Glazing contractors and hire firms set large panes in half-finished buildings, where no crane reaches and a team of people can't safely hold the glass. They need a self-propelled vacuum lifting machine. One operator on foot drives it to the opening, picks the pane from a rack, turns it as the opening asks and sets it in place. It works indoors and out, on dusty, wet and uneven floors, without exhaust and without a mains lead. A pane must not drop when the power or one vacuum line fails.

About 60 are built a year. It is a middle-priced product: the price matters, but safety and reach sell it. The maker builds site machines. It has sheet-metal, welding, machining and paint shops, and the usual suppliers of castings, forgings, mouldings, hydraulics and electrics.

| Need | Target or limit |
|---|---|
| Pane, upright, pad faces 0.75 m ahead of the machine's front | 800 kg |
| Pane, upright, 2.2 m ahead | 200 kg |
| Middle of an upright 200 kg pane above the floor | 3.8 m |
| Attitudes | facing up to facing down; 80° to either side with 800 kg; full turn in its own plane |
| Pane picked off its middle | up to 150 mm |
| Grip on an upright 800 kg pane with one vacuum fault (EN 13155) | 2 times its weight |
| Static test load, level floor | 1.25 times the rating |
| Site height above the sea | 1,000 m |
| Chassis in travel, lifting gear apart | 1,100 mm wide, 2,700 mm long |
| Room to turn the chassis | 2.4 m radius |
| Mass | 1,400 kg wanted, 1,800 kg limit (trailer) |
| Travel | 3.5 km/h; short 1:12 ramps empty, 1:20 with a pane |
| Supply | 24 V, an 8-hour shift, charged overnight from 230 V |

**Design reasoning**

### A heavy pane ahead of a narrow chassis

With the boom level and drawn in, the pads stand 1.17 m ahead of the front axle. The pane tips the machine forward with 800 × 1.17 = 936 kg m. The chassis can't grow beyond 2.7 m, and legs ahead of it would stand where the glass goes. So mass has to sit far back.

Twenty steel plates on the tail and four welded inside it weigh about 380 kg and lie about 1.8 m behind the axle, which gives 680 kg m. The whole machine resists with about 1,330 kg m. Without the plates it would have 650 and go over. Plates also let the tail narrow toward its sides: each pair is 50 mm shorter than the one inside it, so the corners pass door frames.

Four wheels on a stiff frame would lift one off an uneven floor. I use two driven wheels in front and a close pair on one kingpin behind. Three points give little sideways support, so an arm swings out on each side. Its wheel stands 1,058 mm from the centreline and hangs 13 mm off the floor, so it doesn't drag.

### Reach without losing the boom-in rating

The two reach targets lie 1.45 m apart. One sliding stage would need that stroke plus about 0.58 m of overlap, and even drawn in, the head would stand some 0.45 m further forward. The 800 kg would then hang 1.6 m out, at 1,290 kg m, with almost nothing left before tipping. Two stages of 800 mm keep the base short.

The sliding sections are S355 hollow section, 170 × 130 and 140 × 100 with 6 mm walls. The load chart (800 kg in, 390 half out, 200 almost fully out) puts about 15 kN m on the boom at the base's mouth in all three cases. Fully out, the middle tube takes it alone: 15 × 10⁶ / 165,000 mm³ = 91 MPa. The inner tube sees up to about 13 kN m at the middle tube's mouth: 13 × 10⁶ / 102,000 mm³ = 127 MPa. Fully out, the tail slides lie 580 mm behind the mouth roller and carry 15 / 0.58 = 26 kN. Two acetal slides of 140 × 30, less their screw holes, share that at 3.5 MPa. The mouths carry more, so they get hardened rollers on 4 mm wear-steel strips.

### Lifting and extending

One cylinder, bore 100, gives 106 kN at 135 bar. Its lever about the pivot is 463 mm with the boom level, so it lifts 49 kN m. The pane needs 800 × 9.81 × 2.65 m = 21 kN m, and head and boom bring that to about 28. At 60° the lever falls to 305 mm and the cylinder still gives 32 kN m.

Each telescope cylinder, bore 50, pushes 26 kN. Pane, head and both tubes, about 1,240 kg, need 10.5 kN along a boom at 60°, before friction.

### Turning glass that must not run away

The tilt covers 145°, and the boom's own swing does the rest. A cylinder pinned straight to the head would keep only 30% of its best lever at both ends. A rocker and two links spread the lever better: 11.8 kN m with the pane upright, against about 8.4 needed. Fully tucked under, half remains.

Pivot and rotation use enclosed worm slewing drives, because they hold with the oil off and bring bearings of their own. When the pivot's axis lies level, an 800 kg pane turned to face sideways asks 800 × 9.81 × 0.554 m = 4.35 kN m, or 4.8 with the pad frame. The drive is rated at 3.5. A larger one would add mass at the boom's end, so the control board stops the pivot at 3.5 kN m. The rotator gives 1.3 kN m, enough for 800 kg picked 165 mm off its middle. Two 50 mm bars at the boom's tip slide the head 50 mm either way for the last adjustment, under 35 kN.

### Grip after a fault

Six pads are split into two circuits of three, each with its own pump, check valve and tank. At −0.75 bar and a friction of 0.6, a 500 mm pad, sealing on 484, holds 184,000 mm² × 0.075 MPa × 0.6 = 8,280 N along the glass. With one circuit gone, the worst pad carries about 3,050 N, since the three left are not centred on the pane, and 3,610 N if the pane is picked 165 mm off its middle. Those are factors of 2.7 and 2.3. Pads of 440 mm would give 2.1 and only 1.76.

### Driving and steering

A bought 24 V transaxle peaks at 300 N m a wheel, or 2.7 kN at the tyres. Empty on 1:12 the machine needs about 1.8 kN with rolling drag, and on 1:20 with a pane 1.9. The rated 1.36 kN covers the flat, so ramps must be short. The kingpin turns ±90° on two tapered bearings under a worm gear motor.

### Plate, tube and pins for sixty machines

At 60 a year, patterns and dies don't pay. Frame, boom base and head are laser-cut S355, welded. Keel plates of 10 mm carry backbone, post and tail in one piece, so the boom's moment crosses no weld between them. They are S690, and are welded with little heat, since too much would soften them. Holes that must line up are bored after welding. The main pins are 42CrMo4, hardened and ground, in bronze bushes; the hood is 2 mm sheet. Cylinders, drives, tyred wheels, valves, pumps and batteries are bought.

### Power, hoses and cables

Two 12 V 200 Ah batteries in series hold 4.8 kWh. A 3 kW pack feeds three valve blocks, placed beside the post, on the boom's tail and on the yoke, so few hoses run the whole way. The hoses bow out sideways at the lift pivot, follow the boom in an energy chain and cross the tilt in loops. Vacuum passes the rotator through a two-way union. The stop chain drops drives and hydraulics, and leaves the vacuum on.

### Building and servicing it

Frame, axles, power units and weights go together first. The boom is nested and shimmed on a bench, pinned to the post, and then takes carriage, yoke, cradle and pad frame. Wear pads are reached from outside under small plates. Batteries slide out sideways.

### Check against the brief

- **800 kg at 0.75 m:** met, 0.86 m ahead of the tow eyes.
- **200 kg at 2.2 m:** met, 2.25 m, where the board stops it; the boom reaches 2.46.
- **Height 3.8 m:** met, 4.2 m with the boom at 60°.
- **Attitudes:** up to down is met, but facing up needs the boom at 55° or more and facing down 20° or less. The full turn is met. The side swing is met with the pane upright: its axis then stands upright too, and 800 kg goes to 90°, asking only 4.8 / 20 = 0.24 kN m on a 1:20 slope. With its axis level 800 kg stops at 45° and only 550 kg goes to 90°, so a heavier pane must be brought upright first. That falls short of the 80°, and unless the buyer accepts it, the drive must grow.
- **150 mm off the middle:** met for turning, 165 mm. It isn't met for the side swing with the pivot's axis level: 150 mm adds 1.18 kN m, and at 45° the pane asks (4.8 + 1.18) × 0.707 = 4.2, past the drive's 3.5. The board can't tell where a pane was picked, so until the drive grows it must stop 800 kg at about 31° there, not at 45°.
- **Twice the weight on one circuit:** shown only for an assumed friction of 0.6. A centred pane has 2.7, and one picked 165 mm off its middle an estimated 8,280 / 3,610 = 2.29. A factor of 2 takes a friction of 0.6 × 2 / 2.29 = 0.52. The friction is still to be tested on wet glass, and if it is lower, the pads must grow or the rating come down.
- **Power or one vacuum line lost:** worms and holding or shut valves keep the boom and head still, and the other circuit holds the pane. How long a 2 l tank holds it without its pump is to be tested.
- **Test load 1.25:** to be tested. With the pane swung fully aside, 1,000 kg takes the keel plates' throat to an estimated 413 MPa, which S690 bears and S355 wouldn't. The estimated tipping loads are 1,138, 508 and 244 kg, and the last is less than 1.25 × 200 = 250. So the board stops 200 kg at 2.25 m, 2.56 from the axle, where tipping takes at least 244 × 2.77 / 2.56 = 264 kg. That leaves 6%, and 508 against 1.25 × 390 = 488 leaves 4%, both on estimated masses. The machine has to be weighed first, and needs more weight in the tail if they shrink.
- **1,000 m above the sea:** met; the pumps reach −0.75 bar up to about 1,300 m.
- **Chassis size:** met, 966 × 2,418 mm. The pad frame is 1,270 mm across its pads, and needs its arms off for a narrow door.
- **Turning:** met, 2.18 m about one front wheel.
- **Mass:** about 1,020 kg of chassis, 40 of lift cylinder, 260 of boom and 300 of head make 1,620. The wanted 1,400 is missed; the limit is met. Does the buyer accept 1,620? Fewer plates would cost load.
- **Speed:** met, 4 km/h, but with a pane held high or far out the board allows only 0.5. **Ramps:** to be tested.
- **24 V:** met. **Eight hours:** to be tested; 80% of the charge allows 480 W on average. **Overnight charge:** met, 160 Ah / 25 A = 6.4 h and a taper.
- **Dust and wet:** not shown. Control box and most sensors are sealed to IP65 or better, but most other electrics, such as charger, contactors, radio receiver and valve coils, have no rating yet and need one, or covers.
- **Price:** not costed.

Two weak spots remain. The keel plates' throat under the post is estimated at 330 MPa with 800 kg swung fully aside, and wants a strain test. The test load brings that to 1.25 × 330 = 413, past the 355 of S355, so these plates are S690, which costs more. It raises the yield, but not the fatigue strength of the welds beside the throat, whose life has to be worked out before release. Sideways, 800 kg would come within about 5° of tipping with the arms in, the pivot at 15° and the head shifted aside. So until both arms are out, the board limits the boom and holds the pivot at the middle. It must hold the side shift there too, but nothing tells it where the head stands. A position switch for the shift, with its cable, has to be worked out, and so has the heaviest pane that may travel with the arms in.

The model that follows has neither yet, and both hold up its release.

design.py (build123d, millimetres) builds the pieces and their assembly, and ends with product, the parts list, where each made piece names the folder of its shop programs. Its other words: bodies: what moves as one, the first standing still; joins: how the copies of a body hold; joints: a tree, each at 0 in the pose drawn; stops: copies that meet at the end of a range; loops: pins that close a linkage; couples: gears, screws, belts and cables; rolls: how it runs on the floor; springs: their two ends; cables: drawn only; order: each copy with the way it comes from, and how far; show: about six seconds of the product at work; along: threaded on before the wire is fixed; beside: lies by the product; yearly: how many are made in a year; spec: the ratings, loads, sizes and flows of such a product; drives: what moves each axis; tools: tool points with their payload; unit: two parts of one bought reducer or screw; tolerances: datums, sizes and fits that matter, by piece. Part 1 of 7:

FILE: design.py
"""Self-propelled glazing robot for 800 kg: three-point chassis, double telescope, four-axis head, six vacuum pads."""

from collections import namedtuple
from functools import cache
from math import asin, atan2, copysign, cos, degrees, dist, pi, radians, sin, tan

from build123d import *


# The origin lies on the floor under the front axle; x is forward, and the right side is -y.


def circle_of(count, radius, start=90):
    return [(radius * cos(a), radius * sin(a)) for a in (radians(start + 360 * k / count) for k in range(count))]


# Fits and fasteners
PIN_PLAY, WELD_PLAY, PRESS, SLIDE_PLAY = 0.1, 0.4, 0.06, 0.3  # a pressed bush closes in and takes half of PIN_PLAY; lugs are bored in line after welding
HUB_SEAT, INBOARD_SEAT, KINGPIN_SEAT = 51.976, 71.976, 79.976  # the middle of N7, for a 6205, a 6207 and a 32010
PITCH = {3: 0.5, 4: 0.7, 5: 0.8, 6: 1, 8: 1.25, 10: 1.5, 12: 1.75, 16: 2, 20: 2.5}
CLEAR = {3: 3.4, 4: 4.5, 5: 5.5, 6: 6.6, 8: 9, 10: 11, 12: 13.5, 16: 17.5, 20: 22}
CAP_HEAD = {3: 5.5, 4: 7, 5: 8.5, 6: 10, 8: 13, 10: 16, 12: 18, 16: 24}  # ISO 4762
HEXAGON = {5: (8, 3.5, 4.7), 8: (13, 5.3, 6.8), 10: (16, 6.4, 8.4), 12: (18, 7.5, 10.8), 20: (30, 12.5, 18)}  # across flats, ISO 4017 head, nut
BUSH = {25: (32, 25, 40), 35: (41, 18, 48), 40: (48, 35, 58), 50: (60, 40, 75)}  # by pin: outside, length, flange
BUSH_FLANGE, BUSH_GAP = 1.5, 2
POST_BOSS_D, HEAD_BOSS_D, ROCKER_BOSS_D, PIN_HEAD, CAP_T = 80, 64, 55, 6, 5
PIN_LOCK, FIT_SHIM = 8, 1  # from a main pin's shank to the screw that keeps it from turning; shims between welded plates, thicker or thinner to suit
PANEL_HOLE = 22.5  # IEC 60947-5-1, 22 mm mounting
HOSE_WAY, CABLE_WAY = 70, (100, 40)  # openings for grommets

# Frame
FLOOR_Z, FLOOR_T = 98, 4
FLOOR_TOP = FLOOR_Z + FLOOR_T
HALF, SKIN, FRAME_T, FRAME_TOP = 348, 2, 6, 613.5  # HALF: inside of the hood
INSIDE = HALF - FRAME_T
SILL_Z, REAR_X, REAR_LEAN = 200, -1280, 19.5
POST_HALF, KEEL_T, SEAT_Z, SHELF_Z, STEP_X = 72, 10, 370, 490, -606
HAUNCH, THROAT_R = [(-1165, SHELF_Z, 45), (-1285, 680, 35)], 80  # the haunch that leads the post into the backbone under the hood, and the radius opposite, under the tail
SEAT_LENGTH, SEAT_TONGUE, TAIL_SLOT = 240, 80, (220, 150)  # the power pack's seat, and a lightening slot in each keel plate's tail
BULKHEAD_X, CROSS_TUBE, CROSS_HALF, CROSS_Z = -335, 90, 480, 137
CROSS_X, CROSS_TOP = BULKHEAD_X + CROSS_TUBE / 2, CROSS_Z + CROSS_TUBE / 2
SOCKET_Y, SOCKET_LENGTH, SOCKET_LEAN, SOCKET_TUBE, SOCKET_PIN, SOCKET_PIN_Z = 440, 195, 8, (80, 60, 4), 12, 150
AXLE_HALF, CHEEK_Y, NOSE_X, BUMPER_T, BUMPER_TOP, RAIL_Z = 210, 212, 250, 8, 262, (230, 295)
CHEEK_T, CHEEK_STRAP, CHEEK_TAIL = 8, 22, 100  # the strap under the cross tube, and its tail under the floor
TOW_EYE, TOW_Y = (288, 205), 270
PIVOT, LIFT_FOOT, POST_R = (-1488, 1175), (-1279, 762), 85
POST_WAY, BOX_WAY, POST_CLAMP, BOOM_CLAMP, CLAMP_SCREW = (-1420, 908), (-1410, 750), (-1507, 968), (-8, 243), 43
LINK_WAY, MOTOR_WAY, WALL_WAY, SHELF_WAY, BACK_WAY = (-1240, 290), (140, 290), (122, 555), (-900, 0), 34
TAIL_X, TAIL_Z, TAIL_HALF, DECK_T = (-2110, -1535), (412, 635), 180, 8
WEIGHT_T, WEIGHT_BOLTS, WEIGHT_REAR, WEIGHT_STEP = 20, [(-1825, 545), (-1620, 545)], -2100, 50
WEIGHT_STUD, TAIL_WEIGHTS, TAIL_WEIGHT_T = 250, 4, 25  # the weights that are welded into the tail


def rear_x(z):
    """The leaning rear edge of the hood."""
    return REAR_X - (z - SILL_Z) * tan(radians(REAR_LEAN))


# Hood
SEAM_X, ROOF_REAR, ROOF_HEM = -553, -1447, 594
RIDGE_HALF, CROWN, EAVE_Z = 130, 65, 618
EAVE = [(SEAM_X + 1, EAVE_Z), (-470, EAVE_Z), (70, 490), (NOSE_X, 385)]
SHOULDER = degrees(atan2(CROWN, HALF - RIDGE_HALF))
ARCH_R = 242
DOOR_X, DOOR_Z, DOOR_FITTING_Z, LATCH_X = (-1160, -592), (224, 462), (266, 402), -622
HINGE_AXIS, HINGE_SCREWS = 8, [(x, z) for x in (-14, 14) for z in (-14, 14)]
LOUVRE_W, LOUVRE_H, LOUVRE_PITCH, SIDE_LOUVRE, NOSE_LOUVRE = 12, 5, 23, 75, 60
DOOR_LOUVRES = [(-1032 + 108 * i, 250 + LOUVRE_PITCH * k) for i in range(4) for k in range(8)]
LEFT_LOUVRES = [(x, 300 + LOUVRE_PITCH * k) for x in (750, 860, 1040, 1150) for k in range(10)]
NOSE_LOUVRES = [(x, 335 + LOUVRE_PITCH * k) for x in (-430, -320) for k in range(8)]
PANEL_SCREWS = [(round(rear_x(z)) + 22, z) for z in (230, 335, 440, 545)] + [(SEAM_X - 17, z) for z in (240, 400, 560)]
ROOF_SCREWS = [(-1368 + 198 * k, 604) for k in range(5)]
NOSE_SCREWS = [(SEAM_X + 17, z) for z in (240, 400, 560)]
WINDOW_SCREWS, PANE_T = [(-490, 400), (-262, 400), (-278, 535), (-470, 535)], 5
FACE_SCREWS = [(150 * k, 278) for k in range(-2, 3)]
HOOP_SCREW_X, HOOP_SCREW_Y = 17, (80, 240)
DASH, DASH_SIZE, ISOLATOR = (-963, 543), (204, 88), (-1128, 535)
INLET, PANEL_EARTH, SHELF_EARTH = (-1250, 540), (-1300, 540), (-1126, 260)  # the charger's inlet and its earth studs
DASH_SCREWS = [(x, z) for x in (-93, 93) for z in (-35, 35)]
GAUGES, METER, KEY_SWITCH = [(-58, 0), (58, 0)], (0, 19), (0, -19)
POST_BOX_X, POST_BOX, STOP_BUTTON, ALARM = (-1465, -1315), [(-229, 692), (-229, 790), (-73, 868)], (-190, 745), (-115, 790)

# Wheels and steering
FRONT_R, FRONT_W, FRONT_Y, REAR_R, REAR_W, REAR_Y = 220, 200, 345, 200, 165, 170
RIM_R, RIM_LIP, DISC, DISC_T, HUB_PILOT = 101.5, 123, 27, 4, 60  # 8 inch rim
WHEEL_BOLTS = circle_of(4, 50, 45)  # 4 x M12, PCD 100
AXLE_BOLTS = [(x, z) for x in (-58, 58) for z in (-55, 55)]
KINGPIN_X, STEER_ANGLE, KINGPIN_Z, CROWN_T = -1670, -12, (372, 815), 20
HEAD_TUBE_D, HEAD_TUBE_Z, TAPER_Z, STEER_BOLT_Z = 110, (412, 660), (422, 620), 800  # two 32010 bearings, 50 x 80 x 20
KINGPIN_NUT_Z, KINGPIN_NIPPLE_Z = HEAD_TUBE_Z[1] + 1, 647  # the nut stands free above the tube; grease goes in above the top bearing and leaves by the lower seal
FORK_Y, AXLE_D, HUB_Y, HUB_LENGTH = 46, 50, 135, 74
INBOARD_W, OUTBOARD_Z, SPACER_WEB = 17, HUB_LENGTH - 15, HUB_LENGTH - 22  # a 6207, 35 x 72 x 17, and a 6205, 25 x 52 x 15
STEER_FEET, STEER_POSTS, STEER_LID_Z = [(x, y) for x in (-75, 75) for y in (-30, 30)], [(-75, 0), (75, 0)], 860

# Stabilisers
STAB, STAB_Z, STAB_ANGLE, STAB_TUBE, STAB_GAP = (-458, 410), 138, 45, 60, 61
STAB_ROOT, STAB_REACH, STAB_INDEX, STAB_STOP, STAB_WHEEL_Z, STAB_FORK = (-32, 80), 648, 55, 35, -70, 38
STAB_STUB, STAB_LOCK = 100, 50  # the wheel's fork plugs into the arm, wheel down or wheel up
STAB_SWITCH, SWITCH_SCREWS, SWITCH_GAP, SWITCH_TURN, SWITCH_PACKER = (40, 26, 12), [(-28, -9), (-28, 9)], 1, 205, 15
ROOT_WAY, ARM_WAY, QUADRANT_WAY, SILL_WAY, LEAD_HOLE, SILL_HOLE = 20, 485, (84, -8), -395, 12, 20  # for the switches' leads
PLUNGER_PIN, PLUNGER_REACH, PLUNGER_LIFT = 10, 78, 19

# Units under the hood and on the tail deck, each with its place and its screws
BATTERY, BATTERY_AT, SILL_TOP, CLEAT, STRAP_T, STRAP_SCREW = (522, 238, 218), (-890, 193), 220, (180, 40), 3, 139
FOAM, FOAM_GAP, CLEAT_GAP = (100, 30, 3), 2, 2.7  # strips round each battery, squeezed by a third; those that it slides along are only touched
GLIDE, GLIDE_X, PULL_Z, PULL = (40, 240, 1), (-238, 238), 180, (25, 1.2)
TRAY_Z = SILL_TOP + FRAME_T  # level with the doorway, so that a battery slides out
BATTERY_Z = TRAY_Z + GLIDE[2]
TERMINAL_X, TERMINAL_Y, LEAD_Z = BATTERY_AT[0] - BATTERY[0] / 2 + 35, 75, BATTERY_Z + BATTERY[2] + 7
SHELF_X, SHELF_T, SHELF_SCREWS = (-1140, -612), 6, (-1030, -830, -635)
Unit = namedtuple("Unit", "at screws")
POWER_PACK = Unit((-470, 0), [(x, y) for x in (-100, 100) for y in (-35, 35)])
TRACTION = Unit((-730, 215), [(x, y) for x in (-70, 70) for y in (-95, 95)])
CHARGER = Unit((-985, 215), [(x, y) for x in (-115, 115) for y in (-55, 55)])
CONTACTORS = [Unit((x, -170), [(0, -42), (0, 42)]) for x in (-690, -810)]
FUSE = Unit((-950, -170), [(0, -55), (0, 55)])
TERMINALS = Unit((-1085, -10), [(0, -115), (0, 115)])
FILTERS = [Unit((x, 835), [(-26, 0), (26, 0)]) for x in (-1475, -1355)]  # on the post's left side, where their bowls can be seen
INCLINOMETER = Unit((-690, 0), [(0, -32), (0, 32)])
SHELF_UNITS = (TRACTION, CHARGER, FUSE, *CONTACTORS, TERMINALS, INCLINOMETER)
TANK = Unit((-420, 205), [(0, -82), (0, 82)])
PUMP = Unit((-560, 205), [(x, y) for x in (-44, 44) for y in (-50, 10)])
CONTROL_BOX = Unit((-1772, -165), [(-85, 59), (0, 59)])
LIFT_VALVE = Unit((-1600, -130), [(-48, 0), (48, 0)])
RECEIVER = Unit((-1615, 140), [(-62, 0), (62, 0)])
BOX_SIZE, BOARD_SIZE, GLAND_Z, END_WAY_Z = (210, 100, 200), (140, 110), 24, 36
GLANDS, END_WAYS = {"power": -66, "coils": -42, "post valves": -18, "boom valves": 18, "stop": 42, "alarm": 66}, {"radio": 20, "pendant": -18}
RELEASE_BUTTONS = [(-8, 100), (-8, 155)]  # in the control box's rear end
LID_SCREWS = [(x, z) for x in (-95, 95) for z in (-90, 90)]
BOARD_SCREWS = [(x, z) for x in (-65, 0, 65) for z in (-50, 50)]
BOARD_PLUGS = {"radio": (-55, 36), "post valves": (-37, 36), "boom valves": (-14, 36), "stop": (5, 36), "alarm": (16, 36), "coils": (41, 36),
               "power": (46, -30), "keypad": (-34, -42), "pendant": (-55, -36), "release": (24, -2)}

# Boom: u along it from the pivot, v square to it and upward
BOOM_ANGLE, BOOM_V, WALL, PAD_GAP, PLATE = 58, 188, 6, 9, 8
MIDDLE, MIDDLE_U, INNER, INNER_U = (130, 170), (480, 2050), (100, 140), (1250, 2895)
BASE_U, BASE_HALF, BASE_DEEP = (-400, 1185), MIDDLE[0] / 2 + PAD_GAP, MIDDLE[1] / 2 + PAD_GAP
BASE_OUT, DOUBLER_T, KEEPER_SCREWS = BASE_HALF + PLATE, 12, [(-38, 0), (38, 0)]
LIFT_LUG, ROLLER_D = (1048, -25), 50
ROLLER_TREAD = ROLLER_D - 0.2
STRIP_T, STRIP_LENGTH, STRIP_U, STRIP_SCREWS = 4, 905, (1090, 1945), (15, 870, 890)  # the rollers' tracks under the middle and the inner tube
BASE_ROLLER, COLLAR_ROLLER = ((u, BOOM_V - size[1] / 2 - STRIP_T - ROLLER_D / 2) for u, size in ((1135, MIDDLE), (2090, INNER)))
BASE_PAD_U, COLLAR_PAD_U, PAD_SPREAD, PAD_D, PAD_SCREWS = 1090, 2135, 38, 36, [(x, y) for x in (-21, 21) for y in (-21, 21)]
TOP_PAD_Y, COLLAR_TOP_PAD_U, COLLAR_TOP_END, SHIM_T, BACKING_T = -20, 2155, 2185, 1, 12  # the top pads lie aside, clear of the second cylinder
SLIDE, SLIDE_U, SLIDE_SCREWS, SLIDE_SHIM, SLIDE_SINK, SLIDE_SINK_D, MOUTH_SLIDE = (140, 30, 8), 75, [(-45, 0), (45, 0)], 0.8, 2.2, 17, (-79, -64, 35, 64)
COLLAR_U, COLLAR_HALF, COLLAR_DEEP = (2005, 2170), MIDDLE[0] / 2, MIDDLE[1] / 2
COLLAR_OUT, COLLAR_TOP = COLLAR_HALF + PLATE, BOOM_V + COLLAR_DEEP + PLATE
TELE_STROKE, TELE_SPARE = 800, 100  # the second stage stands short of its end by TELE_SPARE
FIRST_Y, FIRST_V, FIRST_U, LUG_Y = -34, 348, (280, 2052), 1
VALVE_SCREWS = (710, 790)
SECOND_Y, SECOND_V, SECOND_U, BRIDGE_U, BRIDGE_T, SECOND_FLANGE, SECOND_SCREW = 42, 330, 2925, 2084, 20, 12, 45
TAIL_VALVE = Unit((-155, 0), [(x, y) for x in (-110, 110) for y in (-45, 45)])
TAIL_COVER_SCREWS, TAIL_VALVE_H = [(-70, 0), (70, 0)], 150
COUPLERS = [Unit((u, 272), [(-21, 0), (21, 0)]) for u in (-190, -275)]
GUARD_U, GUARD_V, GUARD_SCREWS = (208, 933), 172, (250, 570, 890)
CANISTER_U, CANISTER_V, CANISTER_SCREWS = (220, 585), 66, [(265, 120), (540, 120)]
TRAY_U, TRAY_V, TRAY_Y, TRAY_T = (1235, 2150), (60, 328), 104, 3
TRAY_SCREWS = [(u, v) for u in (2025, 2080) for v in (140, 240)]
CHAIN_Y, CHAIN_SIZE, CHAIN_PITCH, DUCT_V, DUCT_U, DUCT = 158, (70, 66), 90, 452, 2600, 80
CHAIN_RUN, CHAIN_LOOP, CHAIN_SAG = 10, 8, 2.6  # links in each straight run and in the loop; the upper run falls by CHAIN_SAG degrees
CHAIN_FOOT, CHAIN_SCREWS, DUCT_SCREWS = 2100, (-14, 14), [(105, 205), (105, 270)]
REEL, REEL_D, CORD_Y = Unit((-225, 208), [(-82, 0), (82, 0)]), 140, 90

# Tip, side shift and tilt linkage, in the boom's frame
TIP_T, TIP_HALF, FORK_T = 15, 74, 12
TIP_U = INNER_U[1] + TIP_T
SHIFT_BARS, SHIFT_RAM, SHIFT_TRAVEL, SLEEVE_HALF, SLEEVE_D = [(2985, 28), (2985, 228)], (2975, 128), 50, 86, 75
SHIFT_BORE, SHIFT_D, SHIFT_SCREWS, SHIFT_END = 63, 73, [(-34, -34), (34, 34)], 139
SHIFT_FLANGE, SHIFT_NUT = 92, (70, 92, 14)  # KMK 14 locknut, M70 x 2
CARRIAGE_U, CARRIAGE_T, CARRIAGE_HALF, CARRIAGE_V, GUSSET_V, FORK_HALF = 3035, 15, SHIFT_END + FIT_SHIM, (30, 290), (62, 270), 102
FORK_OUT, FORK_ROOT = FORK_HALF + FORK_T, CARRIAGE_U + CARRIAGE_T
TILT, ROCKER_PIN, TRUNNION, KNEE = (3250, 113), (3111, 227), (3037, 468), (3209, 452)
ROCKER_HALF, LINK_PIN, KNEE_PIN, LINK_Y, LINK_T, LINK_TIE = 77, 35, 40, 54, 20, (123, 30)
TILT_BORE, TILT_D, TRUNNION_D, TRUNNION_HALF, TRUNNION_SOCKET, TRUNNION_LOCK, TRUNNION_BLOCK = 110, 120, 76, 96, 61, 80, 33
TRUNNION_IN, TRUNNION_OUT = TRUNNION_HALF + BUSH_GAP, TRUNNION_HALF + BUSH_GAP + BUSH[40][1]
TRUNNION_SCREWS, LUG_RIBS = circle_of(3, 31), (SHIFT_RAM[1] - 22, SHIFT_RAM[1] + 22)
CLIP_R, CLIP_REACH, FORK_CLIP = 15, 24, (3075, 348)  # a hose clip: its loop, and from there to its screw

# Head: x along the pane and z toward it, from the tilt pin
TILT_ANGLE, PIVOT_ANGLE = 10, 7
YOKE_HALF, YOKE_T, YOKE_PIN, YOKE_X, END_T = FORK_OUT + BUSH_GAP, 10, (-128, 145), (-360, 205), 12
YOKE_OUT = YOKE_HALF + YOKE_T
YOKE_CAP, CRADLE_HOLE_Z = (-312, 105), -20
YOKE_CLIPS = [(x, 130) for x in (-75, -275)]  # on the left side
WEB_CLIP_Z, PIVOT_ARCH_Z = 130, 255  # above the pivot's axis: the clip of the rotator's hoses on the front web, and the top of their arch
CRADLE_FLOAT = 6  # the pivot drive alone locates the cradle; its pin end floats, and takes up what both weldments are off in length
CRADLE_AT, CRADLE_X, CRADLE_HALF, CRADLE_Z, RING_PLATE_T = (-105, 350), (-173, 180), 85, (-83, 40), 20
PIVOT_D, PIVOT_LENGTH, PIVOT_TEETH, PIVOT_MODULE, PIVOT_WHEEL_W, PIVOT_PILOT = 230, 86, 47, 4.5, 40, 60  # the worm is 58.5 across, with a lead angle of 4.4 degrees
WHEEL_CASE_D, WHEEL_CASE_FLATS, WHEEL_CASE_W, WORM_CASE_D = 242, 229, 54, 84  # the pivot drive's housing round its wheel, flat on both sides to go between the yoke's horns, and round its worm
PIVOT_WORM, MOTOR_LEAN, ADAPTER_T, ADAPTER_NOSE, ADAPTER_PILOT, ADAPTER_LEG = (139, 215), 30, 10, 46, 40, 22
PIVOT_FEET, PIVOT_DOWELS, PIVOT_RING, RING_DOWELS = circle_of(12, 98, 15), circle_of(2, 98), circle_of(8, 60, 22.5), circle_of(2, 60, 0)
Motor = namedtuple("Motor", "screw screws pilot flange shaft key reach socket")  # socket: where the worm begins, behind the flange
PIVOT_MOTOR = Motor(12, [(0, -53.2), (0, 53.2)], 82.55, 14, 25, 8, 55, 30)  # SAE J744 A, two bolts
ROTATOR_MOTOR = Motor(8, circle_of(2, 40, 50), 63, 10, 16, 5, 42, 18)
HEAD_VALVE, HEAD_VALVE_H, PORT_PITCH = (120, 116), 68, 28
HEAD_VALVE_SCREWS, HEAD_VALVE_GRIP, HEAD_COVER_SCREWS = [(x, y) for x in (-51, 51) for y in (-28, 28)], 50, [(0, -35), (0, 35)]
BRACKET_HALF, BRACKET_X, BASE_T, BRACKET_EDGE, BRACKET_SCREWS, WEB_X = 60, 92, 25, 13, (-74, -34, 34, 74), 86
ROTATOR_Z, ROTATOR_WORM, ROTATOR_H, HUB_T, WORM_R, WORM_LENGTH = 180, (78, -112, 40), 107, 12, 19, 150
ROTATOR_FEET, ROTATOR_DOWELS = [spot for angle in (-40, 0, 40) for spot in circle_of(2, 70, angle)], circle_of(2, 44, 0)
UNION_D, UNION_H, UNION_PORTS, UNION_SCREWS, ROTOR_SCREWS, ROTOR_FLANGE = 52, 90, circle_of(2, 11, -90), circle_of(2, 20, 0), circle_of(2, 34, 0), 8
UNION_SLOT, BUFFER_H, FITTING_THREAD, FITTING_H = (44, 26), 12, 9.7, 22  # G1/8 push-in fittings for 8 mm hose
VACUUM_SENSOR = Unit((-140, 0), [(0, -38), (0, 38)])
HUB_BOLTS = [spot for angle in (34, 56) for spot in circle_of(4, 85, angle)]  # 8 x M12, PCD 170
HUB_DOWELS = circle_of(2, 66, 45)

# Pad frame: x along the crossbars, y along the spine, z toward the glass
SPINE, SPINE_HALF, SLEEVE, ARM, TUBE_WALL, SLEEVE_WALL, ARM_WALL, LOCK_HOLE = 60, 1050, 70, 50, 4, 4.5, 3, 12.3
BAR_Y, SPINE_BOLT, BAR_REACH, MIDDLE_REACH, ARM_START = 580, 115, 590, 530, 36
SOCKET_BOLT, HUB_SOCKET_BOLT, MANIFOLD_SCREWS = 70, 140, [(0, -42), (0, 42)]
SPINE_HOLES, VACUUM_WAY = [side * y for side in (-1, 1) for y in (SPINE_BOLT, *(BAR_Y + 140 * k for k in range(-2, 4)))], 17
MANIFOLD_Z, MANIFOLD_FOOT, MANIFOLD_OUTLET = SLEEVE / 2 + TRAY_Y - COLLAR_OUT, 5, 14  # it stands on two of the chain tray's standoffs
PAD_X, KNOB_STUD, STEM_Y, GUIDE_Z, GUIDE_FLOOR, STEM_SHOULDER, STEM_TOP, STEM_TRAVEL, STEM_D = 385, 80, 50, (-40, 65), -28, 10, 182, 12, 30
OUTER_HOLES, MIDDLE_HOLES = (SOCKET_BOLT, *(PAD_X + 85 * k for k in range(-2, 3))), (HUB_SOCKET_BOLT, *(PAD_X + 100 * k for k in range(-1, 2)))
SUCTION_D, PAD_PLATE_D, PAD_PLATE_T, PAD_H, PAD_PORT = 500, 372, 6, 32, 150
STEM_WASHER = (70, 8)
SUCTION_SCREWS = circle_of(6, 165, 30)

# Remote controls
PENDANT, PENDANT_WALL, PENDANT_AT, RADIO_AT = (170, 100, 50), 3, (800, -640), (1250, -640)
TOGGLES, PENDANT_BUTTON, PENDANT_LAMP, PENDANT_KNOB = [(-60 + 24 * k, 20) for k in range(6)], (0, -20), (28, -20), (60, -20)
PENDANT_HOLES = ((6.2, TOGGLES), (7.2, [PENDANT_BUTTON, PENDANT_KNOB]), (5.1, [PENDANT_LAMP]))
PENDANT_SCREWS, HANDLE_SPAN, PENDANT_GLAND, KNOB_SCREW_Z = (-25, 25), 64, (15, 4), 12
MODULE, MODULE_SCREWS = (130, 56, 12), [(-45, 0), (45, 0)]

# Frames of reference
SIDE, ACROSS = Rot(90, 0, 0), Plane.YZ.location  # a plate's sketch as seen from the right side, and from the front
STEER = Pos(KINGPIN_X, 0, 0) * Rot(0, 0, STEER_ANGLE)
BOOM = Pos(PIVOT[0], 0, PIVOT[1]) * Rot(0, -BOOM_ANGLE, 0)
HEAD = BOOM * Pos(TILT[0], 0, TILT[1]) * Rot(0, 90 - TILT_ANGLE, 0)
CRADLE = HEAD * Pos(CRADLE_AT[0], 0, CRADLE_AT[1]) * Rot(PIVOT_ANGLE, 0, 0)
PADS = CRADLE * Pos(0, 0, ROTATOR_Z + ROTATOR_H + HUB_T + SLEEVE / 2)
WORLD, X, Y, Z = Location(), Vector(1, 0, 0), Vector(0, 1, 0), Vector(0, 0, 1)


def point(frame, x, y, z):
    return (frame * Pos(x, y, z)).position


def way(frame, direction):
    return point(frame, *direction) - frame.position


def at(frame, x, y, z, axis=Z):
    """A place in a frame, with its z along axis: for screws, the way the head looks."""
    return frame * Plane((x, y, z), x_dir=Y if abs(Vector(axis).X) > 0.9 else X, z_dir=axis).location


def across(frame, spot, y, side=-1):
    """An upright place at a spot of the side view, with its z looking out to that side."""
    return frame * Pos(spot[0], y, spot[1]) * Rot(0, 0, 90 + 90 * side) * SIDE


def pair(frame, y, spot=(0, 0)):
    """Two like plates, the right one first, with their middles at -y and y."""
    return [across(frame, spot, side * y) for side in (-1, 1)]


def facing(frame, y, spot=(0, 0)):
    """Two places at -y and y that look outward, the right one first."""
    return [across(frame, spot, side * y, side) for side in (-1, 1)]


def aim(frame, start, end, y=0):
    """A place at start with its x toward end, both in the frame's side view."""
    return frame * Pos(start[0], y, start[1]) * Rot(0, -degrees(atan2(end[1] - start[1], end[0] - start[0])), 0)


def flat(vector):
    return vector.X, vector.Z


def spots(unit, side=1):
    """A unit's screws on the plate that carries it."""
    return [(unit.at[0] + x, side * unit.at[1] + y) for x, y in unit.screws]


LIFT_TOP = flat(point(BOOM, LIFT_LUG[0], 0, LIFT_LUG[1]))
LINK_END = flat(point(BOOM.inverse() * HEAD, YOKE_PIN[0], 0, YOKE_PIN[1]))
ROCKER_LENGTH, LINK_LENGTH = dist(ROCKER_PIN, KNEE), dist(KNEE, LINK_END)
LIFT_SHUT, LIFT_STROKE, LIFT_OUT = 805, 550, dist(LIFT_FOOT, LIFT_TOP)
TILT_SHUT, TILT_STROKE, TILT_OUT = 78, 350, dist(TRUNNION, KNEE)

# ---------------------------------------------------------------- sketch and feature helpers

Lug = namedtuple("Lug", "x y r")


def outline(*corners):
    """A face through corners, counter-clockwise: (x, y), (x, y, fillet radius), or a Lug, a circle that the edge runs round."""
    sides = []
    for a, b in zip(corners, corners[1:] + corners[:1]):
        ra, rb = (c.r if isinstance(c, Lug) else 0 for c in (a, b))
        heading = atan2(b[1] - a[1], b[0] - a[0]) + asin((ra - rb) / dist(a[:2], b[:2]))
        along, out = Vector(cos(heading), sin(heading)), Vector(sin(heading), -cos(heading))
        sides.append([Vector(*a[:2]) + out * ra, Vector(*b[:2]) + out * rb, along])
    for corner, before, after in zip(corners, sides[-1:] + sides, sides):
        if len(corner) == 3 and not isinstance(corner, Lug):
            setback = corner[2] * tan(radians(before[2].get_angle(after[2])) / 2)
            before[1], after[0] = before[1] - before[2] * setback, after[0] + after[2] * setback
    edges = []
    for before, after in zip(sides[-1:] + sides, sides):
        if (after[0] - before[1]).length > 1e-6:
            edges.append(Edge.make_tangent_arc(before[1], before[2], after[0]))
        edges.append(Edge.make_line(after[0], after[1]))
    return Face(Wire(edges))


def oblong(x0, y0, x1, y1, r=0):
    return outline(*[(*corner, r) if r else corner for corner in ((x0, y0), (x1, y0), (x1, y1), (x0, y1))])


def lozenge(screws, ear, r):
    """A two-screw flange about the origin."""
    aside = Vector(*screws[1]).normalized().cross(Z)
    return outline(Lug(*screws[0], ear), Lug(aside.X, aside.Y, r - 1), Lug(*screws[1], ear), Lug(-aside.X, -aside.Y, r - 1))


def folded(line, t, r):
    """The section of a bent sheet, t thick about its middle line, with inside radius r."""
    points = [Vector(*p) for p in line]
    ways = [(b - a).normalized() for a, b in zip(points, points[1:])]
    right, left = [], []
    for k, p in enumerate(points):
        before, after = ways[max(k - 1, 0)], ways[min(k, len(ways) - 1)]
        mitre = (before + after).cross(Z) * (t / 2 / (1 + before.dot(after)))
        turn = before.cross(after).Z
        for edge, side in ((right, 1), (left, -1)):
            q = p + mitre * side
            edge.append((q.X, q.Y, r + t * (turn * side > 0)) if abs(turn) > 1e-6 else (q.X, q.Y))
    return outline(*right, *left[::-1])


def turned(*corners):
    """Half the section of a round piece about z: corners (radius, z), or (radius, z, chamfer)."""
    points = []
    for before, corner, after in zip(corners[-1:] + corners, corners, corners[1:] + corners[:1]):
        p = Vector(corner[0], 0, corner[1])
        points += [p + (Vector(q[0], 0, q[1]) - p).normalized() * corner[2] for q in (before, after)] if len(corner) == 3 else [p]
    return Face(Wire.make_polygon(points))


def holes(d, centres):
    """Round holes in the sketch in hand."""
    with Locations(*centres):
        Circle(d / 2, mode=Mode.SUBTRACT)


def window(face):
    add(face, mode=Mode.SUBTRACT)


def rod(d, start, end, mode=Mode.ADD):
    """A round boss, or with Mode.SUBTRACT a bore, from one point to another of the part in hand."""
    axis = Vector(end) - Vector(start)
    add(Solid.make_cylinder(d / 2, axis.length, Plane(start, z_dir=axis)), mode=mode)


def bore(d, start, end):
    rod(d, start, end, Mode.SUBTRACT)


def block(low, high, r=0, mode=Mode.ADD):
    """A block between two corners, its upright edges rounded."""
    extrude(Pos(0, 0, low[2]) * oblong(*low[:2], *high[:2], r), amount=high[2] - low[2], dir=Z, mode=mode)


def tapped(d, depth, places):
    """Blind tapped holes: the core is drilled three pitches deeper and ends in the drill's point."""
    core, floor = round(d - PITCH[d], 1) / 2, depth + 3 * PITCH[d]
    section = turned((0, 0), (d / 2, 0), (d / 2, -depth), (core, -depth), (core, -floor), (0, -floor - core / tan(radians(59))))
    add([place * Solid.revolve(section, 360, Axis.Z) for place in places], mode=Mode.SUBTRACT)


def hollow_section(w, h, wall):
    """Cold-formed hollow section to EN 10219: the outside corners have a radius of two walls."""
    return Face(oblong(-w / 2, -h / 2, w / 2, h / 2, 2 * wall).outer_wire(), [oblong(wall - w / 2, wall - h / 2, w / 2 - wall, h / 2 - wall, wall).outer_wire()])


def louvres(length, centres):
    """Louvres that open downward, pressed out of the panel in hand."""
    w, h = LOUVRE_W / 2, LOUVRE_H
    slope = Solid.extrude(Face(Wire.make_polygon([(-length, -w, 0), (-length, w, 0), (-length, -w, h)])), 2 * length * X)
    ends = Solid.extrude(Face(Wire.make_polygon([(-length / 2, -2 * w, 0), (length / 2, -2 * w, 0), (length / 2 - h, -2 * w, h), (h - length / 2, -2 * w, h)])), 4 * w * Y)
    hood = (slope & ends).solid()
    add([Pos(x, y, SKIN) * hood for x, y in centres])
    add([Pos(x, y, 0) * hood for x, y in centres], mode=Mode.SUBTRACT)


def around(centre, offsets):
    return [(centre[0] + x, centre[1] + y) for x, y in offsets]


def mirrored(corners):
    """The same outline for the left side, whose x runs backward."""
    return [(-c[0], *c[1:]) for c in corners[::-1]]


# ---------------------------------------------------------------- standard parts


def socket(d, top):
    extrude(Pos(0, 0, top) * Face(Wire.make_polygon(circle_of(6, 0.4 * d))), amount=0.45 * d, dir=-Z, mode=Mode.SUBTRACT)


@cache
def make_cap_screw(d, length):
    with BuildPart() as screw:
        revolve(turned((0, -length), (d / 2, -length, d / 16), (d / 2, 0), (CAP_HEAD[d] / 2, 0), (CAP_HEAD[d] / 2, d, d / 12), (0, d)), Axis.Z)
        socket(d, d)
    return screw.part


@cache
def make_button_screw(d, length):
    with BuildPart() as screw:
        revolve(turned((0, -length), (d / 2, -length, d / 16), (d / 2, 0), (0.875 * d, 0), (0.875 * d, 0.1 * d), (0.72 * d, 0.36 * d), (0.44 * d, 0.55 * d), (0, 0.55 * d)), Axis.Z)
        socket(d, 0.6 * d)
    return screw.part


@cache
def make_hex_bolt(d, length):
    with BuildPart() as bolt:
        with BuildSketch():
            RegularPolygon(HEXAGON[d][0] / 2, 6, major_radius=False)
        extrude(amount=HEXAGON[d][1])
        revolve(turned((0, -length), (d / 2, -length, 0.6), (d / 2, 0), (0, 0)), Axis.Z)
    return bolt.part


@cache
def make_sunk_screw(d, length):
    with BuildPart() as screw:
        revolve(turned((0, -length), (d / 2, -length, d / 16), (d / 2, -0.55 * d), (1.05 * d, 0), (0, 0)), Axis.Z)
        socket(0.8 * d, 0)
    return screw.part


@cache
def make_dowel(d, length, pulled=False):
    """A pulled one has a thread in its top, by which it is drawn out of a blind hole."""
    with BuildPart() as dowel:
        revolve(turned((0, 0), (d / 2, 0, d / 16), (d / 2, length, d / 16), (0, length)), Axis.Z)
        if pulled:
            bore(d / 2, (0, 0, length), (0, 0, length - d))
    return dowel.part


def make_diamond_pin(d, length, shank, pulled=False):
    """A dowel's partner: its head is relieved along x, the line between the two, and takes up 0.2 either way in their distance."""
    tight, r = (d + PRESS / 2) / 2, (d - PIN_PLAY) / 2
    with BuildPart() as dowel:
        revolve(turned((0, 0), (tight, 0, d / 16), (tight, shank), (r, shank), (r, length, d / 16), (0, length)), Axis.Z)
        with BuildSketch(Plane.XY.offset(shank)):
            add(outline((0.1 * d, -d / 2), (d, -d / 2), (d, d / 2), (0.1 * d, d / 2), (0.35 * d, 0)))
            mirror(about=Plane.YZ)
        extrude(amount=length - shank, mode=Mode.SUBTRACT)
        if pulled:
            bore(d / 2, (0, 0, 0), (0, 0, d - 2))
    return dowel.part


@cache
def make_set_screw(d, length):
    with BuildPart() as screw:
        revolve(turned((0, -length), (d / 2, -length, 1), (d / 2, 0, 0.6), (0, 0)), Axis.Z)
        socket(0.7 * d, 0)
    return screw.part


@cache
def make_lock_nut(d):
    flats, _, high = HEXAGON[d]
    with BuildPart() as nut:
        with BuildSketch():
            RegularPolygon(flats / 2, 6, major_radius=False)
        extrude(amount=high)
        rod(0.88 * flats, (0, 0, high), (0, 0, high + 0.3 * d))
        Hole(d / 2)
    return nut.part


def make_shaft_nut(d, outside, width):
    """A slotted locknut for a hook spanner."""
    r = outside / 2
    with BuildPart() as nut:
        revolve(turned((d / 2, 0), (r - 4.5, 0), (r, 3), (r, width, 1), (d / 2, width)), Axis.Z)
        with PolarLocations(r, 4):
            Box(5, 6, 3 * width, mode=Mode.SUBTRACT)
    return nut.part


@cache
def make_ring(inside, outside, width):
    """A washer, a seal, or one ring of a bearing."""
    with BuildPart() as ring:
        with BuildSketch():
            Circle(outside / 2)
            Circle(inside / 2, mode=Mode.SUBTRACT)
        extrude(amount=width)
    return ring.part


@cache
def make_grease_nipple():  # DIN 3405
    with BuildPart() as nipple:
        with BuildSketch():
            RegularPolygon(3.5, 6, major_radius=False)
        extrude(amount=3)
        revolve(turned((0, -5.5), (3, -5.5, 0.4), (3, 0), (0, 0)), Axis.Z)
        revolve(turned((0, 1.5), (2.5, 3), (0, 3)), Axis.Z, mode=Mode.SUBTRACT)
    return nipple.part


def make_grommet(length, width, wall):
    """It lines a round hole or a slot in a wall that lies from z = 0 down."""
    lip = 4 if width > SILL_HOLE else 2
    with BuildPart() as grommet:
        for grow, low, high in ((lip, 0, 2), (0, -wall, 0), (lip, -wall - 2, -wall)):
            with BuildSketch(Plane.XY.offset(low)):
                for more, mode in ((grow, Mode.ADD), (-6, Mode.SUBTRACT)):
                    if length > width:
                        SlotOverall(length + more, width + more, mode=mode)
                    else:
                        Circle((width + more) / 2, mode=mode)
            extrude(amount=high - low)
    return grommet.part


@cache
def make_panel_nut():
    with BuildPart() as nut:
        with BuildSketch():
            RegularPolygon(13.5, 6, major_radius=False)
            holes(22, [(0, 0)])
        extrude(amount=6)
    return nut.part


# ---------------------------------------------------------------- pins, bushes and bosses


def pin(d, grip, locked=False):
    """A headed pin along -z. A cap and an M10 screw in its end hold it in its lugs; an M6 screw through its head keeps a locked one from turning."""
    r, head = (d - PIN_PLAY) / 2, d / 2 + (14 if locked else 7)
    with BuildPart() as piece:
        revolve(turned((0, -grip), (r, -grip, 1), (r, -2), (r - 0.5, -2), (r - 0.5, 0), (head, 0), (head, PIN_HEAD, 1), (0, PIN_HEAD)), Axis.Z)
        tapped(10, 19, [at(WORLD, 0, 0, -grip, -Z)])
        if locked:
            with Locations(pin_lock(d)):
                Hole(CLEAR[6] / 2)
    return piece.part


def pin_lock(d, centre=(0, 0)):
    return centre[0], centre[1] + d / 2 + PIN_LOCK


def flanged_pin(d, length, screw):
    """A stub pin along -z, held by three screws through its flange."""
    r, flange = (d - PIN_PLAY) / 2, d / 2 + 2.75 * screw
    with BuildPart() as piece:
        revolve(turned((0, -length), (r, -length, 1), (r, -2), (r - 0.5, -2), (r - 0.5, 0), (flange, 0), (flange, PLATE, 1), (0, PLATE)), Axis.Z)
        with Locations(*flange_screws(d, screw)):
            Hole(CLEAR[screw] / 2)
    return piece.part


def flange_screws(d, screw):
    return circle_of(3, d / 2 + 1.5 * screw)


def cap(d):
    with BuildPart() as piece:
        with BuildSketch():
            Circle(d / 2)
            holes(CLEAR[10], [(0, 0)])
        extrude(amount=CAP_T)
    return piece.part


def bush(d, short=0):
    """A flanged bush along -z; its flange takes the thrust."""
    outside, length, flange = BUSH[d]
    r, length = (outside + PRESS) / 2, short or length
    with BuildPart() as piece:
        revolve(turned((d / 2, -length, 0.5), (r, -length, 0.8), (r, 0), (flange / 2, 0), (flange / 2, BUSH_FLANGE), (d / 2, BUSH_FLANGE, 0.5)), Axis.Z)
    return piece.part


def roller(length):
    """A tube about z with a seat at each end for a bush; the room between them is packed with grease."""
    seat, deep, half, r = BUSH[25][0] / 2, BUSH[25][1] + 1, length / 2, ROLLER_TREAD / 2
    with BuildPart() as piece:
        revolve(turned((seat, -half, 0.5), (r, -half, 1), (r, half, 1), (seat, half, 0.5), (seat, half - deep), (14, half - deep), (14, deep - half), (seat, deep - half)), Axis.Z)
    return piece.part


def boss(outside, d, length):
    """A tube about z, bored after welding for the two bushes of a pin d, with a grease nipple's hole toward -y."""
    seat, half = BUSH[d][0] / 2, length / 2
    with BuildPart() as piece:
        revolve(turned((seat, -half, 1), (outside / 2, -half, 1), (outside / 2, half, 1), (seat, half, 1)), Axis.Z)
        bore(6, (0, 0, 0), (0, -outside, 0))
    return piece.part


def spacer(inside, outside, length):
    with BuildPart() as piece:
        revolve(turned((inside / 2, 0), (outside / 2, 0, 0.5), (outside / 2, length, 0.5), (inside / 2, length)), Axis.Z)
    return piece.part


def make_boom_pin():
    return pin(50, 2 * (BASE_OUT + DOUBLER_T), locked=True)


def make_lift_foot_pin():
    return pin(40, 2 * POST_HALF, locked=True)


def make_lift_rod_pin():
    return pin(40, 2 * BASE_OUT, locked=True)


def make_base_roller_pin():
    return pin(25, 2 * BASE_OUT)


def make_collar_roller_pin():
    return pin(25, 2 * COLLAR_OUT)


def make_anchor_pin():
    return pin(30, BASE_OUT + LUG_Y + PLATE / 2)


def make_collar_pin():
    return pin(30, COLLAR_OUT + LUG_Y + PLATE / 2)


def make_tip_pin():
    return pin(30, 2 * TIP_HALF)


def make_shift_bar():
    return pin(50, 2 * (CARRIAGE_HALF + CARRIAGE_T))


def make_tilt_pin():
    return pin(40, 2 * YOKE_OUT, locked=True)


def make_rocker_pin():
    return pin(LINK_PIN, 2 * FORK_OUT)


def make_knee_pin():
    return pin(KNEE_PIN, 2 * (ROCKER_HALF + FORK_T), locked=True)


def make_link_pin():
    return pin(LINK_PIN, 2 * YOKE_OUT)


def make_stabiliser_pin():
    return pin(25, STAB_GAP + 2 * KEEL_T)


def make_trunnion_pin():
    """A journal along z, locked in the tilt cylinder's block by a cross screw."""
    r = (40 - PIN_PLAY) / 2
    with BuildPart() as piece:
        revolve(turned((0, TRUNNION_SOCKET), (r, TRUNNION_SOCKET, 1), (r, TRUNNION_OUT - 1, 1), (0, TRUNNION_OUT - 1)), Axis.Z)
        bore(CLEAR[8], (0, -r, TRUNNION_LOCK), (0, r, TRUNNION_LOCK))
        tapped(10, 15, [Pos(0, 0, TRUNNION_OUT - 1)])
    return piece.part


def make_cradle_pin():
    return flanged_pin(40, END_T + 2 * CRADLE_FLOAT + 36, 8)


@cache
def make_small_cap():
    return cap(33)


@cache
def make_medium_cap():
    return cap(44)


@cache
def make_large_cap():
    return cap(54)


@cache
def make_bar_cap():
    return cap(60)


@cache
def make_roller_bush():
    return bush(25)


@cache
def make_link_bush():
    return bush(LINK_PIN)


@cache
def make_knee_bush():
    return bush(KNEE_PIN, BUSH[LINK_PIN][1])


@cache
def make_head_bush():
    return bush(40)


@cache
def make_boom_bush():
    return bush(50)


# ---------------------------------------------------------------- frame


def plain_plate(length, width, t):
    with BuildPart() as plate:
        with BuildSketch():
            Rectangle(length, width)
        extrude(amount=t / 2, both=True)
    return plate.part


def make_floor():
    with BuildPart() as plate:
        with BuildSketch():
            add(oblong(round(rear_x(FLOOR_Z)), -INSIDE, BULKHEAD_X, INSIDE))
            holes(6, [spot for unit in (TANK, PUMP) for side in (-1, 1) for spot in spots(unit, side)])
            with Locations((-1020, 0), (-610, 0)):  # drains
                SlotOverall(370, 90, mode=Mode.SUBTRACT)
        extrude(amount=FLOOR_T)
    return plate.part


def make_keel_plate():
    """Backbone, post and tail in one plate."""
    tail_low, tail_high = TAIL_Z[0] + KEEL_T, TAIL_Z[1] - DECK_T
    with BuildPart() as plate:
        with BuildSketch():
            add(outline((rear_x(FLOOR_TOP), FLOOR_TOP), (BULKHEAD_X - FRAME_T, FLOOR_TOP), (BULKHEAD_X - FRAME_T, SEAT_Z), (STEP_X, SEAT_Z, 15), (STEP_X, SHELF_Z, 5),
                        *HAUNCH, Lug(*LIFT_FOOT, 56), (-1308, 848, 60), Lug(*PIVOT, POST_R), (-1530, tail_high), (-1800, tail_high), (-1800, tail_low),
                        (rear_x(tail_low), tail_low, THROAT_R)))
            holes(POST_BOSS_D + WELD_PLAY, [PIVOT])
            holes(40, [LIFT_FOOT])
            holes(HOSE_WAY, [POST_WAY, BOX_WAY, LINK_WAY])
            with Locations((KINGPIN_X, (tail_low + tail_high) / 2)):
                SlotOverall(*TAIL_SLOT, mode=Mode.SUBTRACT)
            holes(6, [POST_CLAMP, pin_lock(40, LIFT_FOOT), *spots(FILTERS[0]), *spots(FILTERS[1])])
            with Locations((-1040, 162), (-770, 162)):
                SlotOverall(220, 70, mode=Mode.SUBTRACT)
            with Locations((-510, 236)):  # way for the vacuum lines
                SlotOverall(190, 130, mode=Mode.SUBTRACT)
            with Locations((BATTERY_AT[0], BATTERY_Z + BATTERY[2] + FOAM_GAP + STRAP_T - 65)):  # the battery's strap hooks under its top
                SlotOverall(400, 130, mode=Mode.SUBTRACT)
        extrude(amount=KEEL_T / 2, both=True)
        tapped(6, 12, [at(WORLD, x, SHELF_Z, 0, Y) for x in SHELF_SCREWS])
    return plate.part


POST_FRONT, POST_BACK = [(-1338, 870), (-1407, 1115)], [(-1516, 640), (-1554, 1115)]
KEEL_BACK = [(rear_x(z) + 10, z) for z in (FLOOR_TOP + 3, TAIL_Z[0])]


def make_post_front():
    return plain_plate(round(dist(*POST_FRONT)), 2 * (POST_HALF - KEEL_T), WALL)


def make_post_back():
    length = round(dist(*POST_BACK))
    with BuildPart() as plate:
        with BuildSketch():
            Rectangle(length, 2 * (POST_HALF - KEEL_T))
            with Locations((BACK_WAY - length / 2, 0)):
                SlotOverall(*CABLE_WAY, rotation=90, mode=Mode.SUBTRACT)
        extrude(amount=WALL / 2, both=True)
    return plate.part


def make_keel_back():
    return plain_plate(round(dist(*KEEL_BACK)), 2 * (POST_HALF - KEEL_T), WALL)


def make_post_apron():
    return plain_plate(140, 2 * (POST_HALF - KEEL_T), WALL)


def make_post_boss():
    return boss(POST_BOSS_D, 50, 2 * POST_HALF)


def make_side_frame():
    """The sill, and the stiles and rail that the hood is screwed to."""
    front = -ARCH_R - 3
    with BuildPart() as plate:
        with BuildSketch():
            add(outline((rear_x(FLOOR_Z), FLOOR_Z), (BULKHEAD_X, FLOOR_Z), (BULKHEAD_X, CROSS_TOP), (front, CROSS_TOP), (front, 556, 10), (-472, FRAME_TOP), (rear_x(FRAME_TOP), FRAME_TOP)))
            window(outline((rear_x(SILL_TOP) + 50, SILL_TOP, 20), (DOOR_X[1] - 6, SILL_TOP, 6), (DOOR_X[1] - 6, 590, 20), (rear_x(590) + 50, 590, 20)))
            window(oblong(-466, 250, -284, 512, 12))
            holes(6, PANEL_SCREWS + ROOF_SCREWS + NOSE_SCREWS + WINDOW_SCREWS)
            holes(SILL_HOLE, [(SILL_WAY, STAB_Z)])
        extrude(amount=FRAME_T / 2, both=True)
    return plate.part


def make_bulkhead():
    with BuildPart() as plate:
        with BuildSketch():
            add(oblong(-INSIDE, FLOOR_TOP, INSIDE, SEAT_Z))
            holes(HOSE_WAY, [(k * MOTOR_WAY[0], MOTOR_WAY[1]) for k in (-1, 0, 1)])
        extrude(amount=FRAME_T / 2, both=True)
    return plate.part


def make_rear_wall():
    eave, ridge = ((z - FLOOR_TOP) / cos(radians(REAR_LEAN)) for z in (EAVE_Z - 3, EAVE_Z + CROWN - 3))
    with BuildPart() as plate:
        with BuildSketch():
            add(outline((POST_HALF, 0.6), (INSIDE, 0.6), (INSIDE, eave), (RIDGE_HALF, ridge), (POST_HALF, ridge)))
            holes(HOSE_WAY, [WALL_WAY])
        extrude(amount=1.5, both=True)
    return plate.part


def make_cross_tube():
    with BuildPart() as tube:
        extrude(hollow_section(CROSS_TUBE, CROSS_TUBE, 5), amount=CROSS_HALF, both=True)
    return tube.part


def make_upright_socket():
    with BuildPart() as tube:
        extrude(Pos(0, 0, -20) * hollow_section(*SOCKET_TUBE), amount=SOCKET_LENGTH + 20)
        split(bisect_by=Plane.XY.rotated((0, SOCKET_LEAN, 0)))
        bore(SOCKET_PIN, (-50, 0, SOCKET_PIN_Z), (50, 0, SOCKET_PIN_Z))
    return tube.part


def make_socket_boss():
    """It backs the socket's wall round the pin hole."""
    with BuildPart() as plate:
        with BuildSketch():
            RectangleRounded(40, 36, 5)
            holes(CLEAR[SOCKET_PIN], [(0, 0)])
        extrude(amount=KEEL_T)
    return plate.part

def make_axle_cheek():
    """It is welded to three sides of the cross tube, and its lower edge runs on under the tube as a strap."""
    front, under, tail, low = BULKHEAD_X + CROSS_TUBE, CROSS_TOP - CROSS_TUBE, BULKHEAD_X - CHEEK_TAIL, FRONT_R - 90
    with BuildPart() as plate:
        with BuildSketch():
            add(outline((BULKHEAD_X, CROSS_TOP), (front, CROSS_TOP, 8), (front, under, 8), (BULKHEAD_X, under, 4), (BULKHEAD_X, FLOOR_Z), (tail, FLOOR_Z), (tail, FLOOR_Z - 6),
                        (BULKHEAD_X, under - CHEEK_STRAP, 100), (front + 25, under - CHEEK_STRAP, 200), (-70, low, 100), (NOSE_X, low), (NOSE_X, RAIL_Z[0]),
                        (NOSE_X - FRAME_T, RAIL_Z[0]), (NOSE_X - FRAME_T, RAIL_Z[1]), (60, SEAT_Z, 100), (BULKHEAD_X, SEAT_Z)))
            with Locations((0, FRONT_R - 100)):
                SlotCenterToCenter(200, 74, rotation=90, mode=Mode.SUBTRACT)
            holes(CLEAR[12], around((0, FRONT_R), AXLE_BOLTS))
            holes(120, [(-160, 240)])
            window(outline((95, low + 25, 20), (220, low + 25, 20), (220, 275, 20), (95, 322, 20)))
        extrude(amount=CHEEK_T / 2, both=True)
    return plate.part


def make_bulkhead_rail():
    """It lies flat before the bulkhead's top, and takes the push of both cheeks to the keel plates."""
    return plain_plate(CROSS_TUBE, 2 * CHEEK_Y, FRAME_T)


def make_axle_shim():
    """It goes up between the transaxle's flange and a cheek, thicker or thinner to suit the frame."""
    with BuildPart() as shim:
        with BuildSketch():
            RectangleRounded(152, 146, 12)
            with Locations((0, 100)):
                SlotCenterToCenter(200, 74, rotation=90, mode=Mode.SUBTRACT)
            holes(CLEAR[12], AXLE_BOLTS)
        extrude(amount=(CHEEK_Y - AXLE_HALF) / 2, both=True)
    return shim.part


def make_bumper():
    with BuildPart() as plate:
        with BuildSketch():
            add(outline((-410, FLOOR_Z, 15), (410, FLOOR_Z, 15), (410, BUMPER_TOP + 40, 15), (HALF + 8, BUMPER_TOP + 40, 10), (HALF + 8, BUMPER_TOP - 1, 5),
                        (-HALF - 8, BUMPER_TOP - 1, 5), (-HALF - 8, BUMPER_TOP + 40, 10), (-410, BUMPER_TOP + 40, 15)))
        extrude(amount=BUMPER_T)
    return plate.part


def make_nose_rail():
    with BuildPart() as plate:
        with BuildSketch():
            add(oblong(-INSIDE, RAIL_Z[0], INSIDE, RAIL_Z[1]))
            holes(6, FACE_SCREWS)
        extrude(amount=-FRAME_T)
    return plate.part


def make_tow_lug():
    root = NOSE_X + BUMPER_T - TOW_EYE[0]
    with BuildPart() as plate:
        with BuildSketch():
            add(outline((root, -40), Lug(0, 0, 20), (root, 40)))
            holes(12.5, [(0, 0)])
        extrude(amount=TIP_T / 2, both=True)
    return plate.part


def make_shackle():
    """Bow shackle with a 12 mm screw pin along z; it hangs toward -y."""
    with BuildPart() as bow:
        with Locations(at(WORLD, 0, -52, 0, X)):
            Torus(24, 5.5)
        block((-10, -40, -7.8), (10, 0, 7.8), mode=Mode.SUBTRACT)
        for side in (-1, 1):
            rod(26, (0, 0, side * 7.8), (0, 0, side * 19))
            rod(9, (0, -8, side * 14), (0, -33, side * 14))
        bore(12.5, (0, 0, 0), (0, 0, 20))
        bore(12, (0, 0, 0), (0, 0, -20))
    return bow.part


def make_shackle_pin():
    with BuildPart() as piece:
        revolve(turned((0, -19), (6, -19, 1), (6, 19), (10, 19), (10, 25, 1), (0, 25)), Axis.Z)
        rod(18, (-3, 0, 31), (3, 0, 31))
    return piece.part


def make_tail_floor():
    with BuildPart() as plate:
        with BuildSketch():
            add(oblong(-1810, WEIGHT_T - TAIL_HALF, TAIL_X[1], TAIL_HALF - WEIGHT_T))
            holes(HEAD_TUBE_D + WELD_PLAY, [(KINGPIN_X, 0)])
        extrude(amount=KEEL_T)
    return plate.part


def make_tail_deck():
    with BuildPart() as plate:
        with BuildSketch():
            add(oblong(TAIL_X[0], -TAIL_HALF, TAIL_X[1], TAIL_HALF, 8))
            holes(HEAD_TUBE_D + WELD_PLAY, [(KINGPIN_X, 0)])
            holes(8, around((KINGPIN_X, 0), STEER_FEET))
            holes(6, spots(CONTROL_BOX) + spots(LIFT_VALVE) + spots(RECEIVER))
        extrude(amount=DECK_T)
    return plate.part


def make_tail_wall():
    return plain_plate(2 * (TAIL_HALF - WEIGHT_T), TAIL_Z[1] - DECK_T - TAIL_Z[0], WALL)


def make_tail_weight():
    """Its corners are cropped to pass the tail's welds."""
    with BuildPart() as plate:
        with BuildSketch() as sketch:
            Rectangle(2 * (TAIL_HALF - WEIGHT_T), TAIL_Z[1] - DECK_T - TAIL_Z[0])
            chamfer(sketch.vertices(), 40)
        extrude(amount=TAIL_WEIGHT_T / 2, both=True)
    return plate.part


def make_weight_stud():
    with BuildPart() as stud:
        revolve(turned((0, -WEIGHT_STUD), (10, -WEIGHT_STUD, 1.5), (10, 0, 1.5), (0, 0)), Axis.Z)
    return stud.part


def weight_outline(rear, top):
    return outline((rear, TAIL_Z[0], 8), (-1470, TAIL_Z[0], 8), (-1548, top, 8), (rear, top, 8))


def make_weight_hanger():
    with BuildPart() as plate:
        with BuildSketch():
            add(weight_outline(TAIL_X[0], TAIL_Z[1] - DECK_T))
            holes(20, WEIGHT_BOLTS)
        extrude(amount=WEIGHT_T / 2, both=True)
    return plate.part


def weight(step):
    """The weights grow shorter outward, so that the tail clears door frames in a turn."""
    with BuildPart() as plate:
        with BuildSketch():
            add(weight_outline(WEIGHT_REAR + step * WEIGHT_STEP, TAIL_Z[1]))
            window(oblong(-1785, 578, -1655, 613, 8))
            holes(CLEAR[20], WEIGHT_BOLTS)
        extrude(amount=WEIGHT_T / 2, both=True)
    return plate.part


def make_weight_a():
    return weight(0)


def make_weight_b():
    return weight(1)


def make_weight_c():
    return weight(2)


def make_weight_d():
    return weight(3)
